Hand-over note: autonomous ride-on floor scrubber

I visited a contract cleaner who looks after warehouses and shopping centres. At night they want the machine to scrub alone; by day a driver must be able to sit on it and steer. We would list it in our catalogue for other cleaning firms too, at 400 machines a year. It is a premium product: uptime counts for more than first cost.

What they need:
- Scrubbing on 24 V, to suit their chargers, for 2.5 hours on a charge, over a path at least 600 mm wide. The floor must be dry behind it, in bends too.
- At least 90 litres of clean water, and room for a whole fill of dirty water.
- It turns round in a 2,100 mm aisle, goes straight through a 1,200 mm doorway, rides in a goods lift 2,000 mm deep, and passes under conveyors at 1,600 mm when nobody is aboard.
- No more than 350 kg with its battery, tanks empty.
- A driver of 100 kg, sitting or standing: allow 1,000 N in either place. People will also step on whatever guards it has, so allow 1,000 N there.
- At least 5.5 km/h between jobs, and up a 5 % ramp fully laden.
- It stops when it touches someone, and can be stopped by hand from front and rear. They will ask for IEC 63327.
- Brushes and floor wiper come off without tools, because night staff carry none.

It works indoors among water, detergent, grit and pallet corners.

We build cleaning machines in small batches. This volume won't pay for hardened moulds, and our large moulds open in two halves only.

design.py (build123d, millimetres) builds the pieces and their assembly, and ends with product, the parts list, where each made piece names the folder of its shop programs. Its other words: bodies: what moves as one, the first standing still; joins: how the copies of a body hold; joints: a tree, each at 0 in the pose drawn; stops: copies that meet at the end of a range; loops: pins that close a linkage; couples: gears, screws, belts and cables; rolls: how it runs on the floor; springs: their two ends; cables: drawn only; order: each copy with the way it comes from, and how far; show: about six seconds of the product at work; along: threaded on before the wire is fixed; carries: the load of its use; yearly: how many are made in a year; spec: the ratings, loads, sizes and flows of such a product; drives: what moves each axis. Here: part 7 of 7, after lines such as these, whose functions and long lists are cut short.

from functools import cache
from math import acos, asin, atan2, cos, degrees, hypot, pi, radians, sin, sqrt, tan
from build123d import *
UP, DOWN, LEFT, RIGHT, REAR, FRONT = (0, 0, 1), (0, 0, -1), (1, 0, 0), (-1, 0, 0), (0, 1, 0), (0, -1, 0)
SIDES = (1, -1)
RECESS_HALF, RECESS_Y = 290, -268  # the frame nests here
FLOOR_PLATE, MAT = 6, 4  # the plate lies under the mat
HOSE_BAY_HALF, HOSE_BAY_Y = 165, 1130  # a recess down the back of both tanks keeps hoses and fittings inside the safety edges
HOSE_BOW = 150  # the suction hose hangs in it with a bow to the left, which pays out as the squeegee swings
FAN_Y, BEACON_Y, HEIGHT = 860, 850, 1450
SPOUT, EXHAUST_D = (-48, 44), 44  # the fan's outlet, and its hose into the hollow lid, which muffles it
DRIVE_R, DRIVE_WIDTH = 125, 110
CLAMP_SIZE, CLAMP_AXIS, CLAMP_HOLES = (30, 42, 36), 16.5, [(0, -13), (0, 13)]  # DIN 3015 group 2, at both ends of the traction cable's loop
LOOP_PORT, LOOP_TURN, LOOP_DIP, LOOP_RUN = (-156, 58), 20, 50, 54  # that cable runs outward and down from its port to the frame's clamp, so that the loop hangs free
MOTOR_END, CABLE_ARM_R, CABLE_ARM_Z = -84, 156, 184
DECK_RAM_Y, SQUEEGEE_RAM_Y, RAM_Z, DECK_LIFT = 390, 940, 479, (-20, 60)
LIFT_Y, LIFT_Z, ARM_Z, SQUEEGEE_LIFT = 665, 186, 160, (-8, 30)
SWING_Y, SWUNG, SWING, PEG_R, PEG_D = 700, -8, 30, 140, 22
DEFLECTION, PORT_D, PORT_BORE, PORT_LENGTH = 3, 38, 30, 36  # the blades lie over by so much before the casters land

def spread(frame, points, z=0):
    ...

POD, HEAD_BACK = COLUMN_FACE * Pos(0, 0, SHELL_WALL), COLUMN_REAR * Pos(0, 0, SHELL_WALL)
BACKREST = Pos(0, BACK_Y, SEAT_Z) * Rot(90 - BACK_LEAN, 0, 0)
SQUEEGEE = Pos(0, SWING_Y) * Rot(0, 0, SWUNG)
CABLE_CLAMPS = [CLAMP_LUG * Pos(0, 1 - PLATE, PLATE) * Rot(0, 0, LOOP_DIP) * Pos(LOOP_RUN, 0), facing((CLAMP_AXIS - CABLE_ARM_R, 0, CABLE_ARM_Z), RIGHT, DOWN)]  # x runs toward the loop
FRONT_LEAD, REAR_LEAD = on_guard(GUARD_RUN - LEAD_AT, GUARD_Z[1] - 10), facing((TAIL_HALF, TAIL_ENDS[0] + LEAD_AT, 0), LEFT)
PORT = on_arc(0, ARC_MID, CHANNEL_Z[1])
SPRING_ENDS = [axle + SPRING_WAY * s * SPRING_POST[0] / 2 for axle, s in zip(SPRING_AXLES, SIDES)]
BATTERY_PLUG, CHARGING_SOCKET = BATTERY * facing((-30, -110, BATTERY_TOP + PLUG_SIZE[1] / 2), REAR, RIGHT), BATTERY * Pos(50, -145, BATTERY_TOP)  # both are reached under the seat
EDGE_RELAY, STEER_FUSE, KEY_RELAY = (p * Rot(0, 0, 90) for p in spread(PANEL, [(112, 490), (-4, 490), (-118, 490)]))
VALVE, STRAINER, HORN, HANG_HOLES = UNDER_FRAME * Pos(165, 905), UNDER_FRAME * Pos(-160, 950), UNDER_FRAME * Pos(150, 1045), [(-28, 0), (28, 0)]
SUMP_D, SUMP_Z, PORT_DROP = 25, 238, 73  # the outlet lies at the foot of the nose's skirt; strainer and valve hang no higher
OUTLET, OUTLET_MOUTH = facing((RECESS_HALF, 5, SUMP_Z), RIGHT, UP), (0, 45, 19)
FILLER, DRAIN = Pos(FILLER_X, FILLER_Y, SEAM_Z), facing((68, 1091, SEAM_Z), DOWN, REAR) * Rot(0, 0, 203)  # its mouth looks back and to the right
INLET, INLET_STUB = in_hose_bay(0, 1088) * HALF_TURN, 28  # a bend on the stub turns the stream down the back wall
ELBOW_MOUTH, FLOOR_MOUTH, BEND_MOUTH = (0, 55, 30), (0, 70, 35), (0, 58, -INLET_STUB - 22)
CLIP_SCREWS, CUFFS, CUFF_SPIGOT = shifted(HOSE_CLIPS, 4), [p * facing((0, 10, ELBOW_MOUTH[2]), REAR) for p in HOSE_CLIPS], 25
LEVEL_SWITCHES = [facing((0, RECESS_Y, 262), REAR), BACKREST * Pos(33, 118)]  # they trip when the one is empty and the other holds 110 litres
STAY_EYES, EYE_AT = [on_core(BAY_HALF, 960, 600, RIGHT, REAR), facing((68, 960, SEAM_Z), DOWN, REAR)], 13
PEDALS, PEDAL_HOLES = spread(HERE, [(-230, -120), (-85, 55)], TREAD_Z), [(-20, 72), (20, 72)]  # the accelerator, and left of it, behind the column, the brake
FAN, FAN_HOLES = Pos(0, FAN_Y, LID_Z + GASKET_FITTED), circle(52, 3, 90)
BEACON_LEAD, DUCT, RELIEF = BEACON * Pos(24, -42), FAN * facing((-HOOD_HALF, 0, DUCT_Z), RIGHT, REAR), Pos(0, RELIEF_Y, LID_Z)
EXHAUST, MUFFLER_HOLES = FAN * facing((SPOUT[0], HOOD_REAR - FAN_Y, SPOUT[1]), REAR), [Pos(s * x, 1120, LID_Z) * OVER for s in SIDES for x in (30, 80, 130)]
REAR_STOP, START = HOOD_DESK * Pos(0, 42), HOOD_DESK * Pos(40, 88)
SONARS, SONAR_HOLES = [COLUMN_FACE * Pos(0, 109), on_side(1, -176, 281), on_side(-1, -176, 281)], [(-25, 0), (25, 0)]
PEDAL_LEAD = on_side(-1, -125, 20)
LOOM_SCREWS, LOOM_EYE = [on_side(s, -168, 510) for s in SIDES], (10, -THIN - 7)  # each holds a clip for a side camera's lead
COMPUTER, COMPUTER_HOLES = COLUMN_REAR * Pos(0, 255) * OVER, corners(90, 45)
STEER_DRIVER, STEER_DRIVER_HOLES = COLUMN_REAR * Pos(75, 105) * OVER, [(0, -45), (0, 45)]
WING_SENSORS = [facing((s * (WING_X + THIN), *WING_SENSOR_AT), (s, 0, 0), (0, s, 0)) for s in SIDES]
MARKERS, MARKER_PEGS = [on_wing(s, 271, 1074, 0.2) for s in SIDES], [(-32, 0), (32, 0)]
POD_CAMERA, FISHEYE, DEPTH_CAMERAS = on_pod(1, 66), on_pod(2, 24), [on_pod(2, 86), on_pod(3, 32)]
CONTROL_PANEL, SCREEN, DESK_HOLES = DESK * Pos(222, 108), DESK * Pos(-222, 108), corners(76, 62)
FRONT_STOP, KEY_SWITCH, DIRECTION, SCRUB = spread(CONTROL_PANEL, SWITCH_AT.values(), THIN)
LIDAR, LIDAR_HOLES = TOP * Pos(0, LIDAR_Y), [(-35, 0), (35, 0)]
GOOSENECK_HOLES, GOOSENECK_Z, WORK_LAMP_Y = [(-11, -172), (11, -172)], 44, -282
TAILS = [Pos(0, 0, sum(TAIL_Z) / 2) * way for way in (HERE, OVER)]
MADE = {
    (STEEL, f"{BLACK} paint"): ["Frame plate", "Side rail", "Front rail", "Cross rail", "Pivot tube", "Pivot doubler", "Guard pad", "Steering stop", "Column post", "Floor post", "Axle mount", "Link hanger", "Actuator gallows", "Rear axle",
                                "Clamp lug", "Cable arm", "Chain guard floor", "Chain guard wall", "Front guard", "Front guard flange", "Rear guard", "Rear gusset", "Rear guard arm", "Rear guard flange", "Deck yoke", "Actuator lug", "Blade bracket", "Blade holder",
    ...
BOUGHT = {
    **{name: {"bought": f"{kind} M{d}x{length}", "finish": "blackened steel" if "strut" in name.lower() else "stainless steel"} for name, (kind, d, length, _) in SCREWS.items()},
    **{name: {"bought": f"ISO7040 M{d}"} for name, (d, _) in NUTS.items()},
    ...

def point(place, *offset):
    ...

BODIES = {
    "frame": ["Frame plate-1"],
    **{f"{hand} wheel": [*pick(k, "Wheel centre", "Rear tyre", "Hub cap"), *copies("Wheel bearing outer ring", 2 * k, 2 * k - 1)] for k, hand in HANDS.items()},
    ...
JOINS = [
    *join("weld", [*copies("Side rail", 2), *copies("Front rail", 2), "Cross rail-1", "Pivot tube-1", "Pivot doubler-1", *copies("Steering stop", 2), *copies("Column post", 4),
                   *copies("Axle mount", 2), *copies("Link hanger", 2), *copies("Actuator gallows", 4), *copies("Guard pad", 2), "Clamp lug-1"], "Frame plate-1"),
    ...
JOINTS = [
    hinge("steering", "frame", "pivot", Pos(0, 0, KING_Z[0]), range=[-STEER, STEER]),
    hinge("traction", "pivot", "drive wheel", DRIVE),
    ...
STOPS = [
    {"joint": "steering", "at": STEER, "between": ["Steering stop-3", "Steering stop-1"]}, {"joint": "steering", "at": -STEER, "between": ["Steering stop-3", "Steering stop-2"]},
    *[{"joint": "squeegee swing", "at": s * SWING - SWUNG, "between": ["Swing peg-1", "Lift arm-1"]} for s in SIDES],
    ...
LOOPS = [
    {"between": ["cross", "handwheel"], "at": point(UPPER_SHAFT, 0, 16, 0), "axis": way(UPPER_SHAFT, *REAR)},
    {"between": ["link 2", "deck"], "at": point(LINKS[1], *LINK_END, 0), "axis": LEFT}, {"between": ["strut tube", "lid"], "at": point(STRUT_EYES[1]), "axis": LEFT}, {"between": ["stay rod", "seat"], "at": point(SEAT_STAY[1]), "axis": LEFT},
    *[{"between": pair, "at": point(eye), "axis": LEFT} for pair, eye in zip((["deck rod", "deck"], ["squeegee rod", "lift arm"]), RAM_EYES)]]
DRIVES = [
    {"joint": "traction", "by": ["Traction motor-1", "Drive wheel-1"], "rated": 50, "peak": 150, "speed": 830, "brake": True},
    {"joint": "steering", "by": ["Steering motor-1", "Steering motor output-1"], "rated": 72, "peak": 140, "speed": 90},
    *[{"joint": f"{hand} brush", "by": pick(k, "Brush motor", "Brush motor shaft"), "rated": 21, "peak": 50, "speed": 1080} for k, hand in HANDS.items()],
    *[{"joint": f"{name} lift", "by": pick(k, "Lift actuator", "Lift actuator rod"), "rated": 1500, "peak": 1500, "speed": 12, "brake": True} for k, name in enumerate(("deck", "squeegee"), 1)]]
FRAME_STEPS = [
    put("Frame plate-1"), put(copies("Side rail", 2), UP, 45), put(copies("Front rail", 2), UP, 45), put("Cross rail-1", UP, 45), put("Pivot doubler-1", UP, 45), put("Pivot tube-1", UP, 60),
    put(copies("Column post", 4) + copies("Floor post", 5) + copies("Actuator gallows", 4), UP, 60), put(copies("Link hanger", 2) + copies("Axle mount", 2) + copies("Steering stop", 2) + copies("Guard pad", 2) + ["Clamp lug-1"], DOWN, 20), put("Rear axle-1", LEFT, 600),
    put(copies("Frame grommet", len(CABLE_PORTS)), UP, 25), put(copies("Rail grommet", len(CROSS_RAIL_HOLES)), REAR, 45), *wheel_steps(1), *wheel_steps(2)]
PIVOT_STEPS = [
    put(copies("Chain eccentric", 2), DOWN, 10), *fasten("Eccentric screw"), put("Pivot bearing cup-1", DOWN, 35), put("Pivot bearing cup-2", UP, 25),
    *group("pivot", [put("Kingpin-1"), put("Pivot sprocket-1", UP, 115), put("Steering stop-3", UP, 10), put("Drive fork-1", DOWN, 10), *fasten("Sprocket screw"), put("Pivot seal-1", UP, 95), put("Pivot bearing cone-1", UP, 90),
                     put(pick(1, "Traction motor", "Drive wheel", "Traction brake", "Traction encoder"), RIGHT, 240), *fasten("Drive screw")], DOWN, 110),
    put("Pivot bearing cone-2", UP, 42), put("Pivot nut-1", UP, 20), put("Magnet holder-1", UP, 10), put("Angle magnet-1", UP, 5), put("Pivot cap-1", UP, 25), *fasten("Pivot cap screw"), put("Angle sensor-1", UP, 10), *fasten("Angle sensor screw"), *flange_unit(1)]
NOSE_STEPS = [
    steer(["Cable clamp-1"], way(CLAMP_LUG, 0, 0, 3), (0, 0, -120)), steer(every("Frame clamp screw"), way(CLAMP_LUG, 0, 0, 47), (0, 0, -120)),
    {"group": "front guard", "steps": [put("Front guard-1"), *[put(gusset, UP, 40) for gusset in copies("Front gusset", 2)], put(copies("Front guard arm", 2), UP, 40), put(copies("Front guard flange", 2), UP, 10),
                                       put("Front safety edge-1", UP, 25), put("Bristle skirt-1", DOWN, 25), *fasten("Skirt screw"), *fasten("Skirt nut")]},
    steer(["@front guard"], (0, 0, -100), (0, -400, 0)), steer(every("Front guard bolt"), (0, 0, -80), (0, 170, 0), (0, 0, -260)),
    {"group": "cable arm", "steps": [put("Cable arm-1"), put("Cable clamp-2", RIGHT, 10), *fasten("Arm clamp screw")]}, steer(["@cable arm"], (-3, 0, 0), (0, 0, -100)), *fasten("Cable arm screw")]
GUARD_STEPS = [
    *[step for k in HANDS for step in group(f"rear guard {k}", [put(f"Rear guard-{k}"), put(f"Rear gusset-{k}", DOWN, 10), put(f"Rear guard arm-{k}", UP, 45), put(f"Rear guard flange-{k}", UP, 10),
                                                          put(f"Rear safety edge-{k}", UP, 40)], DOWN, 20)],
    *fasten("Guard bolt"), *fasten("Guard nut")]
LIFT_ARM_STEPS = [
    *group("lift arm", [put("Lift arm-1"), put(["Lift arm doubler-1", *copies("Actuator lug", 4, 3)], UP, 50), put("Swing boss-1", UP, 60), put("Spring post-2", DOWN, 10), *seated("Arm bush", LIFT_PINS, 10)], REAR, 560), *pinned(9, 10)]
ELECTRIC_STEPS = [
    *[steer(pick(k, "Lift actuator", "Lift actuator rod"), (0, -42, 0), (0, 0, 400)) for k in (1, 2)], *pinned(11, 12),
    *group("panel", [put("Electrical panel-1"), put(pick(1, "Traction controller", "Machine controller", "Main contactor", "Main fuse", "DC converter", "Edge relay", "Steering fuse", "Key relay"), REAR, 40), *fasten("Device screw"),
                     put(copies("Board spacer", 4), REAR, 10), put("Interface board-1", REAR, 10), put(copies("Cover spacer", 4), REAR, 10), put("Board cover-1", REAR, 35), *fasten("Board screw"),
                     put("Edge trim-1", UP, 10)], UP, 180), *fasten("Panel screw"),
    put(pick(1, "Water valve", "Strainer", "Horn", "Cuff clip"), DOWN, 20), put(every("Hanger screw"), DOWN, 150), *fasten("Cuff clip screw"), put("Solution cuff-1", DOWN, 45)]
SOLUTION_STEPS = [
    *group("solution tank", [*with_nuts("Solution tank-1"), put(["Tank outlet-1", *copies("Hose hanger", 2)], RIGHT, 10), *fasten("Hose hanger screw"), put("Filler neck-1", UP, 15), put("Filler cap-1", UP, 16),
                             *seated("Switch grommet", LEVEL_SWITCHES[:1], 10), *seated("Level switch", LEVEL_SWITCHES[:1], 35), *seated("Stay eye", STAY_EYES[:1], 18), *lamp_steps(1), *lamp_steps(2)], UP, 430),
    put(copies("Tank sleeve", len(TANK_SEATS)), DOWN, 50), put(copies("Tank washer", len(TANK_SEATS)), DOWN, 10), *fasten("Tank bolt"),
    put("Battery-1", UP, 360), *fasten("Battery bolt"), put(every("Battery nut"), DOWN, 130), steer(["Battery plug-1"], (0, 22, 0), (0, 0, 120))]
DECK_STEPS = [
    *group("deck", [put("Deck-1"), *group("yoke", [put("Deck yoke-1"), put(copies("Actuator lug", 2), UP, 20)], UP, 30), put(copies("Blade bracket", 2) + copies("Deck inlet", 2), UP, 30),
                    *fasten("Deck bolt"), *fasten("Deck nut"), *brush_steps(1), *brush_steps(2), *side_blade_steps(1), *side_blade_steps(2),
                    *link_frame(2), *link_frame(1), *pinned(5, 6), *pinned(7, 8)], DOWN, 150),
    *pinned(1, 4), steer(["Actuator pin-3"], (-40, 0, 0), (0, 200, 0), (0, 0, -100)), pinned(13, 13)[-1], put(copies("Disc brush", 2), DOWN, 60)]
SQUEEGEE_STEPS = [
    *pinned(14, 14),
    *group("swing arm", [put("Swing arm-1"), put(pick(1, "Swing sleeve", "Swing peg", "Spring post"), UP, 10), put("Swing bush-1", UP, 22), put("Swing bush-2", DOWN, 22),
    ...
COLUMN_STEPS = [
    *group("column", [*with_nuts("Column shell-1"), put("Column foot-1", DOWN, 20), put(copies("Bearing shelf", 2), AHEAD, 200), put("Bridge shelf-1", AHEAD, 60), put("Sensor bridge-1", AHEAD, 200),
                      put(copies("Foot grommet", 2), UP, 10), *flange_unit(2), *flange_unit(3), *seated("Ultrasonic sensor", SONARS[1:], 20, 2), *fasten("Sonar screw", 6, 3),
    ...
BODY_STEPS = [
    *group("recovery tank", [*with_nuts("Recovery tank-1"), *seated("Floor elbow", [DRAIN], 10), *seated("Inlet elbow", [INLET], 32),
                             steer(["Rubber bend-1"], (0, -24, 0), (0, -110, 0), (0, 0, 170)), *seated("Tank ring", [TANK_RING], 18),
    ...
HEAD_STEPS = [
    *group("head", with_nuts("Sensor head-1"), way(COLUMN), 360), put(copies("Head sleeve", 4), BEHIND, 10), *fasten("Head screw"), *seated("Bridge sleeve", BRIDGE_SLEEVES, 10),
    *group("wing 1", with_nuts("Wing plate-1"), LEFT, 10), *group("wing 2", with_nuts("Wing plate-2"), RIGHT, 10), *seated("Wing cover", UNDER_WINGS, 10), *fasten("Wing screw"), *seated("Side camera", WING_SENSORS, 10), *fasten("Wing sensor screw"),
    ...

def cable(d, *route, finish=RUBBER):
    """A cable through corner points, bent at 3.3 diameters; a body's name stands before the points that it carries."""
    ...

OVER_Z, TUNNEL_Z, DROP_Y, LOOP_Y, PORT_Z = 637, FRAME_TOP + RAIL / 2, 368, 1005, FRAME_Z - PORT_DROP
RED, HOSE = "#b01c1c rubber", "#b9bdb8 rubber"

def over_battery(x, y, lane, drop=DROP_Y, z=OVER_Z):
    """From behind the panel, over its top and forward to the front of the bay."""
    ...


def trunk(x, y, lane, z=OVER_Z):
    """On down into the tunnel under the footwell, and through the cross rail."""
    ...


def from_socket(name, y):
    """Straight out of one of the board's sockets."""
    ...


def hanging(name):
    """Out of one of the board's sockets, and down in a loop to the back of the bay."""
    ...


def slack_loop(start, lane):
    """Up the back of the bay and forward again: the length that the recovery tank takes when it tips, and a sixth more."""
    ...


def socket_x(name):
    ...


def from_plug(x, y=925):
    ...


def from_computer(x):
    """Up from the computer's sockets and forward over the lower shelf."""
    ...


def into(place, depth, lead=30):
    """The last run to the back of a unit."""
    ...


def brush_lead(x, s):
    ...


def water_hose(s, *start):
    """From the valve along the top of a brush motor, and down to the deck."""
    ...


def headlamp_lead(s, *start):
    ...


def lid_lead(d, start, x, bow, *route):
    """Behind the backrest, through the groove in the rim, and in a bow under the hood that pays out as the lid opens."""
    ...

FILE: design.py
# Supply: the battery gives 24 V, 200 A through its plug, which is pulled under the seat to isolate it. Its plus runs to the fuse block: through 150 A and the main contactor to the drives,
# through 15 A and the key relay to board and converter, and through 2 A and the key switch to that relay's coil, so that with the key out nothing draws current. The frame is isolated from both poles.
#   24 V, 3 W    edge relay, the safety controller (8 mm from the board): watches both stops on two pulsed channels, the front edge on one 8.2 kohm loop and the two rear edges, end to end, on the other
#                (4 mm each, on in the nose and tail looms). A stop, a pressed edge, a cut lead or a short opens two separate contacts: one feeds the contactor's coil, the other the enable wire
#                of all three drives, which shuts their power stages and drops the brake. The start button, or the key turned past its detent, resets it once the contactor's mirror contact shows it open.
#                Two more contacts permit the traction controller to drive ahead and astern: after a reset, the one toward an edge that is still pressed stays open, and the machine can only creep off.
#                All four are fed through the switch in the battery's charging socket (4 mm), so that nothing moves while a charger is plugged in
#   24 V, 110 A  traction controller: wheel motor, its brake and encoder (one 13 mm cable); reads both 5 V Hall pedals itself (6 mm), and stops if either signal fails
#   24 V, 25 A   steering fuse (5 mm from the contactor): steering driver, 20 A (8 mm), which runs the steering motor and reads its encoder and the angle sensor
#   24 V, 80 A   machine controller: two brush motors, 19 A each (10 mm); vacuum fan, 23 A (8 mm); two lift actuators, 3 A each (5 mm)
#   24 V, 4 A    interface board: water valve, horn, headlamps, work and marker lamps, beacon; inputs for buttons, seat and level switches and the edge relay's contacts. From the enable wire it precharges
#                the drives (5 mm to the contactor, with a 2 A fuse in its plug), and closes the coil's minus only when their voltage is up; its bus socket takes the keyed 24 V, enable, both permits
#                and the RS-485 link to both controllers, and on to the steering driver and the computer
#   12 V, 10 A   DC converter: navigation computer (9 mm, with the data links), which feeds and reads lidar, cameras, ultrasonic sensors and screen
# Each hose goes over its barb or spigot (the large ones are 38 inside) and is held by a worm-drive clip
NOSE_TEE, TAIL_TEE, STEER_TEE, KEY_TEE = (socket_x("nose"), 900, 612), (-95, 936, 455), (-110, 925, 440), (socket_x("controls"), 896, 600)  # where the edges' loops, the fused plus and the key's lead join their looms
PLUS, MINUS = (BATTERY_PLUG * Pos(u, 0, 58) for u in (-13, 13))
KEY_IN, KEY_COIL, KEY_OUT = spread(KEY_RELAY, [(0, -14), (0, 0), (0, 14)], 32)
TO_LOOP = CABLE_CLAMPS[0] * Pos(0, 0, CLAMP_AXIS)
SUMP_X, MOTOR_ENTRY, LOOP_FOOT, ARCH_Z = RECESS_HALF - OUTLET_MOUTH[2], MOTOR_END + 15, 58, CABLE_ARM_Z + 58
CABLES = [
    cable(9, PLUS, PLUS * Pos(0, 0, 35), (62, 700, PLUS.position.Z), (62, 770, PLUS.position.Z), (68, 815, OVER_Z), (75, 877, OVER_Z), (75, 877, 592), finish=RED),  # battery to fuse
    cable(9, (75, 877, 538), (75, 877, 500), (8, 905, 500), (8, 905, 538), finish=RED),  # fuse to contactor
    *[cable(9, (8 + s * 5, 905, 587), (s * 46, 905, 587), (s * 46, 905, 490), (s * 46, 879, 456), finish=RED) for s in SIDES],  # contactor to controllers
    cable(9, MINUS, MINUS * Pos(0, 0, 35), (-72, 700, MINUS.position.Z), (-72, 770, MINUS.position.Z), (-74, 815, OVER_Z), (-74, 879, OVER_Z), (-74, 879, 456)),  # battery minus
    cable(9, (-74, 883, 450), (-74, 914, 450), (74, 914, 450), (74, 883, 450)),
    cable(5, (75, 880, 565), (75, 912, 565), KEY_IN * Pos(0, 0, 42), KEY_IN, finish=RED),  # to the key relay
    cable(5, KEY_OUT, KEY_OUT * Pos(0, 0, 35), (140, 905, 548), (140, 876, 548), finish=RED), cable(5, (74, 882, 446), (74, 905, 446), (150, 905, 446), (150, 905, 538), (140, 876, 540)),  # to the converter
    cable(4, (72, 880, 565), (68, 925, 575), (0, 930, 600), KEY_TEE, finish=RED), cable(4, KEY_TEE, (0, 936, 594), KEY_COIL * Pos(0, 0, 60), KEY_COIL),  # to the key, and back to its relay's coil
    cable(4, KEY_COIL, KEY_COIL * Pos(0, 0, 26), (82, 896, 446), (74, 882, 446)),
    cable(4, KEY_OUT, KEY_OUT * Pos(0, 0, 68), (110, 938, 534), *reversed(from_socket("supply", 938)), finish=RED), cable(4, (-74, 882, 446), (-74, 900, 446), *reversed(from_socket("supply", 900))),  # to the board
    cable(6, *from_socket("bus", 925), *reversed(from_plug(-92, 925))), cable(6, *from_plug(-70, 905), (-50, 905, 390), (50, 905, 390), *reversed(from_plug(94, 905))),  # bus
    cable(4, *from_plug(102, 945), (140, 945, 592), (140, 876, 592)),
    cable(5, *from_socket("coil", 888), (-20, 888, 589)),  # contactor's coil, mirror contact and load side
    cable(4, *from_socket("charger", 888), *over_battery(socket_x("charger"), 888, 0)[:2], (-20, 720, 610), (50, 640, 585), CHARGING_SOCKET * Pos(0, 18, 13)),  # charging interlock
    cable(8, *from_socket("edges", 900), (-110, 900, 490), EDGE_RELAY * Pos(0, -2, 36)),  # edge relay
    cable(4, EDGE_RELAY * Pos(0, -20, 36), (-132, 912, 490), (-120, 918, 600), NOSE_TEE), cable(4, EDGE_RELAY * Pos(0, -20, 36), (-132, 912, 490), TAIL_TEE),  # its two loops
    cable(5, (3, 905, 587), (-28, 920, 570), (-28, 912, 490), STEER_FUSE * Pos(0, -22, 34), finish=RED),  # to the steering fuse
    cable(5, STEER_FUSE * Pos(0, 22, 34), (26, 892, 490), (26, 892, 415), (-85, 892, 415), STEER_TEE, finish=RED),
    cable(13, (-130, 880, 456), *trunk(-130, 880, -140)[:-1], (-140, 110, TUNNEL_Z), TO_LOOP * Pos(-LOOP_RUN - 30, 0), TO_LOOP * Pos(150, 0), (-280, 5, LOOP_FOOT),
          "pivot", (-CABLE_ARM_R, 0, LOOP_FOOT), (-CABLE_ARM_R, 0, ARCH_Z), (MOTOR_ENTRY, 0, ARCH_Z), (MOTOR_ENTRY, 0, DRIVE_R + 53)),  # traction: the loop between the two clamps takes up the steering
    brush_lead(130, 1), brush_lead(102, -1),
    cable(5, *from_plug(66, 905), (90, 905, 345), "squeegee actuator", (90, SQUEEGEE_RAM_Y, 345), (61, SQUEEGEE_RAM_Y, 345)),
    cable(5, *from_plug(80), *over_battery(80, 925, 118, 420), (118, 420, 345), "deck actuator", (90, DECK_RAM_Y, 345), (61, DECK_RAM_Y, 345)),
    cable(8, *from_plug(-110), STEER_TEE), cable(6, *from_socket("nose", 900), NOSE_TEE), cable(7, *from_socket("tail", 895), (-95, 940, 500), TAIL_TEE),
    cable(8, STEER_TEE, *trunk(-110, 925, -100), (-96, -125, TUNNEL_Z), (-82, -160, 385), (-82, -160, 490), (-82, -72, 475), STEER_DRIVER * Pos(0, -54, 12)),  # steering supply
    cable(7, STEER_DRIVER * Pos(0, 30, 30), (-85, -115, 590), (-85, -190, 590), (68, -205, 590), (68, -172, 590)),  # steering motor
    cable(4, (0, -17, 408), (0, -80, 408), (-60, -142, 420), (-60, -142, 520), (-70, -115, 545), STEER_DRIVER * Pos(15, -15, 30)),  # angle sensor
    cable(9, (140, 876, 592), (140, 876, OVER_Z), (140, 830, OVER_Z), (140, 770, 605), (100, 520, 605), (100, DROP_Y, 605), (100, DROP_Y, TUNNEL_Z), (100, 90, TUNNEL_Z), (96, -135, TUNNEL_Z), (48, -185, 375), (0, -212, 410),
          (0, -212, 690), (40, -160, 700), COMPUTER * Pos(42, -10, 52)),  # navigation
    cable(9, *from_socket("controls", 896), *trunk(socket_x("controls"), 896, -60), (-60, -40, TUNNEL_Z), (-38, -95, 350), (-66, -165, 385), (-66, -165, 490), (-66, -225, 560), (-66, -225, 1000), (100, -225, 1075), (175, -215, 1085),
          (200, -135, 1080), *into(KEY_SWITCH, 36, 25)[1:]),  # controls
    *[cable(4, a * Pos(0, 0, -36), a * Pos(0, 0, -54), *into(b, 36, 18)) for a, b in ((KEY_SWITCH, FRONT_STOP), (KEY_SWITCH, DIRECTION), (DIRECTION, SCRUB))],
    *[cable(4, *into(KEY_SWITCH, 36, 22)[::-1], *route, *into(m, 0, 35)) for m, route in zip(MARKERS, ([], [(172, -232, 1122), (-170, -232, 1122)]))],  # marker lamps
    cable(4, *into(KEY_SWITCH, 36, 22)[::-1], (172, -215, 1112), (140, -215, 1140), (-3, -170, 1140), (-3, -140, 1165), (-3, -140, 1226), (-3, -186, 1236), (0, -205, 1270), (0, -235, 1299), (0, WORK_LAMP_Y + 26, 1299)),  # work lamp
    cable(4, *from_computer(30), (30, -215, 1080), (3, -140, 1140), (3, -140, 1222), (30, -160, 1222), (34, -215, 1212), LIDAR * Pos(16, 23, 10)),
    *[cable(4, *from_computer(s * 90)[:2], *[clip * Pos(LOOM_EYE[0], v, LOOM_EYE[1]) for v in (-40, 40)], (s * 105, -235, 1030), (s * 170, -235, 1040), (s * 190, -112, 1075), *into(w, 0, 45))
      for s, clip, w in zip(SIDES, LOOM_SCREWS, WING_SENSORS)],
    cable(5, *from_computer(-78), (-78, -205, 1135), (-150, -150, 1135), *into(SCREEN, 16, 22)),
    *[cable(4, *from_computer(5 * x + v - 2), (x, -225, 1050), POD * Pos(x, 610 + v, -25), POD * Pos(x, 610 + v, 18), *route) for x, v, route in (
        (-4, 4, [POD * POD_CAMERA * Pos(0, 0, -14)]), (4, 4, [POD * Pos(14, 570, 18), *into(POD * FISHEYE, 16, 18)]),
        (-4, -4, into(POD * DEPTH_CAMERAS[0], 14, 20)), (4, -4, [POD * Pos(20, 480, 12), POD * Pos(20, 440, 6), POD * DEPTH_CAMERAS[1] * Pos(20, 0, -14)]))],
    *[cable(4, COMPUTER * Pos(x, -40, 52), (x, -190, 672), *into(s, 18, 25)) for x, s in zip((-28, 70, -70), SONARS)],
    *[cable(4, pedal * Pos(s * 22, 36, MAT + 12), *route, PEDAL_LEAD * Pos(0, s * 2.2, 14), PEDAL_LEAD * Pos(0, s * 2.2, -22), (-112, -128, 515), (-80, -140, 515), (-80, -140, 490))
      for s, pedal, route in zip(SIDES, PEDALS, ([], [(-162, 91, 475), (-162, -95, 478)]))],
    cable(6, *from_plug(-102, 935), *trunk(-102, 935, -108, OVER_Z - 10)[:-2], (-108, DROP_Y, TUNNEL_Z + 7), (-100, 200, TUNNEL_Z + 7), (-100, 90, TUNNEL_Z + 7), (-88, -110, TUNNEL_Z + 12), (-80, -140, 385), (-80, -140, 490)),  # pedals
    cable(6, NOSE_TEE, *trunk(socket_x("nose"), 900, 140, 618)[:-1], (140, 55, TUNNEL_Z), (140, 55, 285)),  # to the nose
    *[headlamp_lead(s, (140, 55, 285), (150, 55, 270), (150, -190, 262), *route) for s, route in zip(SIDES, ([], [(-150, -200, 262)]))],
    cable(4, (140, 55, 285), (140, 55, 265), (215, -35, 266), (365, -175, 102), *into(FRONT_LEAD, 0, 35)),  # front safety edge, tied along the guard's arm
    cable(4, (140, 55, 285), (146, 55, 264), (146, -185, 256), LEVEL_SWITCHES[0] * Pos(0, 0, 50), LEVEL_SWITCHES[0] * Pos(0, 0, 8)),  # low level
    cable(7, TAIL_TEE, (-95, 925, 340), (-95, 925, 280)),  # to the tail
    cable(4, (-95, 925, 280), (-95, 925, 262), (-125, 905, 266), (-148, 905, 266)),  # water valve
    cable(4, (-95, 925, 280), (-95, 925, 262), (-90, 1045, 285), HORN * Pos(-21, 0, 20)),  # horn
    *[cable(4, (-95, 925, 280), (-95, 925, 262), (-95, 1000, 285), (s * 205, 1000, 280), (s * 290, 1000, 260), *into(tail * REAR_LEAD, 0, 60)) for s, tail in zip(SIDES, TAILS)],  # rear safety edges
    cable(4, *slack_loop(hanging("high level"), 33), (33, 600, OVER_Z), (33, 604, 795), BACKREST * Pos(33, 30, 9), LEVEL_SWITCHES[1] * Pos(0, -12, 5)),
    cable(4, *slack_loop(hanging("seat"), 0), (0, 430, OVER_Z), (0, 400, 760), "seat", (0, 400, 812), (0, 502, 812)),
    lid_lead(8, [*from_plug(112, LOOP_Y), (40, LOOP_Y, 374), (40, LOOP_Y, 440), (172, LOOP_Y, 440)], -26, 60, (48, 760, 1330), (0, 765, 1290), (0, FAN_Y - 46, 1290)),  # fan
    lid_lead(7, hanging("lid"), -40, -84, (-70, 755, 1320), BEACON_LEAD * Pos(0, -6, -45), BEACON_LEAD * Pos(0, 0, -1)),
    cable(EXHAUST_D, "lid", FAN * Pos(SPOUT[0], 95, SPOUT[1]), EXHAUST * Pos(0, 0, 10)),  # exhaust hose
    cable(5, "lid", BEACON_LEAD, BEACON_LEAD * Pos(0, 0, -19), (24, 932, 1351), (12, 932, 1300), *into(REAR_STOP, 36, 28)), cable(4, "lid", REAR_STOP * Pos(0, 0, -36), REAR_STOP * Pos(0, 0, -54), *into(START, 36, 18)),
    cable(SUMP_D + 5, OUTLET * Pos(*OUTLET_MOUTH), (SUMP_X, 560, SUMP_Z), STRAINER * Pos(0, -175, PORT_DROP), STRAINER * Pos(0, -45, PORT_DROP)),  # sump hose
    cable(SUMP_D + 5, STRAINER * Pos(0, 45, PORT_DROP), STRAINER * Pos(0, 146, PORT_DROP), CUFFS[1] * Pos(0, 0, -90), CUFFS[1] * Pos(0, 0, -CUFF_SPIGOT)),  # solution drain hose
    cable(16, STRAINER * Pos(48, 0, PORT_DROP), STRAINER * Pos(70, 0, PORT_DROP), (45, 992, PORT_Z), VALVE * Pos(0, 87, PORT_DROP), VALVE * Pos(0, 30, PORT_DROP), finish=HOSE),
    water_hose(1, VALVE * Pos(-26, -28, PORT_DROP), (128, 877, PORT_Z), (128, 700, PORT_Z)), water_hose(-1, VALVE * Pos(0, -34, PORT_DROP), (-165, 700, PORT_Z)),
    cable(42, INLET * Pos(*ELBOW_MOUTH), (0, HOSE_BAY_Y + 30, 905), (HOSE_BOW, HOSE_BAY_Y + 36, 640), (0, HOSE_BAY_Y + 40, 290), "squeegee", SQUEEGEE * PORT * Pos(0, 0, 110), SQUEEGEE * PORT * Pos(0, 0, PORT_LENGTH)),  # suction hose
    cable(42, DRAIN * Pos(*FLOOR_MOUTH), DRAIN * Pos(0, 215, FLOOR_MOUTH[2]), CUFFS[0] * Pos(0, 0, -CUFF_SPIGOT)),  # recovery drain hose
    cable(3, STAY_EYES[0] * Pos(0, 0, EYE_AT), (184, 990, 600), (184, 990, 548), (68, 990, 548), (68, 990, 637), STAY_EYES[1] * Pos(0, 0, EYE_AT), finish="stainless steel")]  # the recovery tank's stay: 299 long, taut at 65 degrees

product = {
    "name": "Autonomous ride-on floor scrubber",
    "yearly": 400,
    "pieces": {**{name: {"folder": name.lower().replace(" ", "_"), "material": material, "finish": finish} for (material, finish), names in MADE.items() for name in names}, **BOUGHT},
    "bodies": BODIES,
    "joins": JOINS,
    "joints": JOINTS,
    "stops": STOPS,
    "loops": LOOPS,
    "couples": [{"follows": "steering shaft", "drive": "steering", "between": ["Shaft sprocket-1", "Pivot sprocket-1"], "belt": "Steering chain-1"}],
    "rolls": {"along": FRONT, "wheels": [["traction", "Drive wheel-1"], ["left wheel", "Rear tyre-1"], ["right wheel", "Rear tyre-2"]], "driven_by": "traction"},
    "springs": [{"copy": "Centring spring-1", "from": ["squeegee", point(Pos(SPRING_ENDS[0]))], "to": ["lift arm", point(Pos(SPRING_ENDS[1]))]}],
    "drives": DRIVES,
    "cables": CABLES,
    "order": [*FRAME_STEPS, *PIVOT_STEPS, *GUARD_STEPS, *LIFT_ARM_STEPS, *ELECTRIC_STEPS, *SOLUTION_STEPS, *COLUMN_STEPS, *NOSE_STEPS, *DECK_STEPS, *SQUEEGEE_STEPS, *BODY_STEPS, *HEAD_STEPS],
    "show": [{"move": {"deck lift": DECK_LIFT[1], "squeegee lift": SQUEEGEE_LIFT[1]}, "seconds": 0.8},
             {"move": {"steering": 60, "squeegee swing": 20}, "seconds": 1},
             {"move": {"steering": 0, "squeegee swing": -SWUNG, "deck lift": 0, "squeegee lift": 0}, "seconds": 1.2},
             {"light": True, "seconds": 0.3},
             {"move": {"traction": 360, "left brush": 1800, "right brush": -1800}, "seconds": 3, "steady": True}],
    "carries": [{"on": ["Seat cushion-1"], "newtons": 1000}, {"on": ["Tread mat-1"], "newtons": 1000}],
    "spec": {"size": [1660, None, HEIGHT], "grams": 305000, "volts": 24, "watts": 2400, "run_hours": 2.5,  # watts: all motors at their rating; scrubbing draws about 1400
             "flows": [{"of": "water", "bar": 0.04, "in": point(FILLER, 0, 0, 10), "out": point(OUTLET, 0, 40, OUTLET_MOUTH[2]), "bore": 12},
                       {"of": "water", "bar": 0.05, "in": point(INLET, 0, 50, ELBOW_MOUTH[2]), "out": point(DRAIN, 0, 60, FLOOR_MOUTH[2]), "bore": 25}]},
}
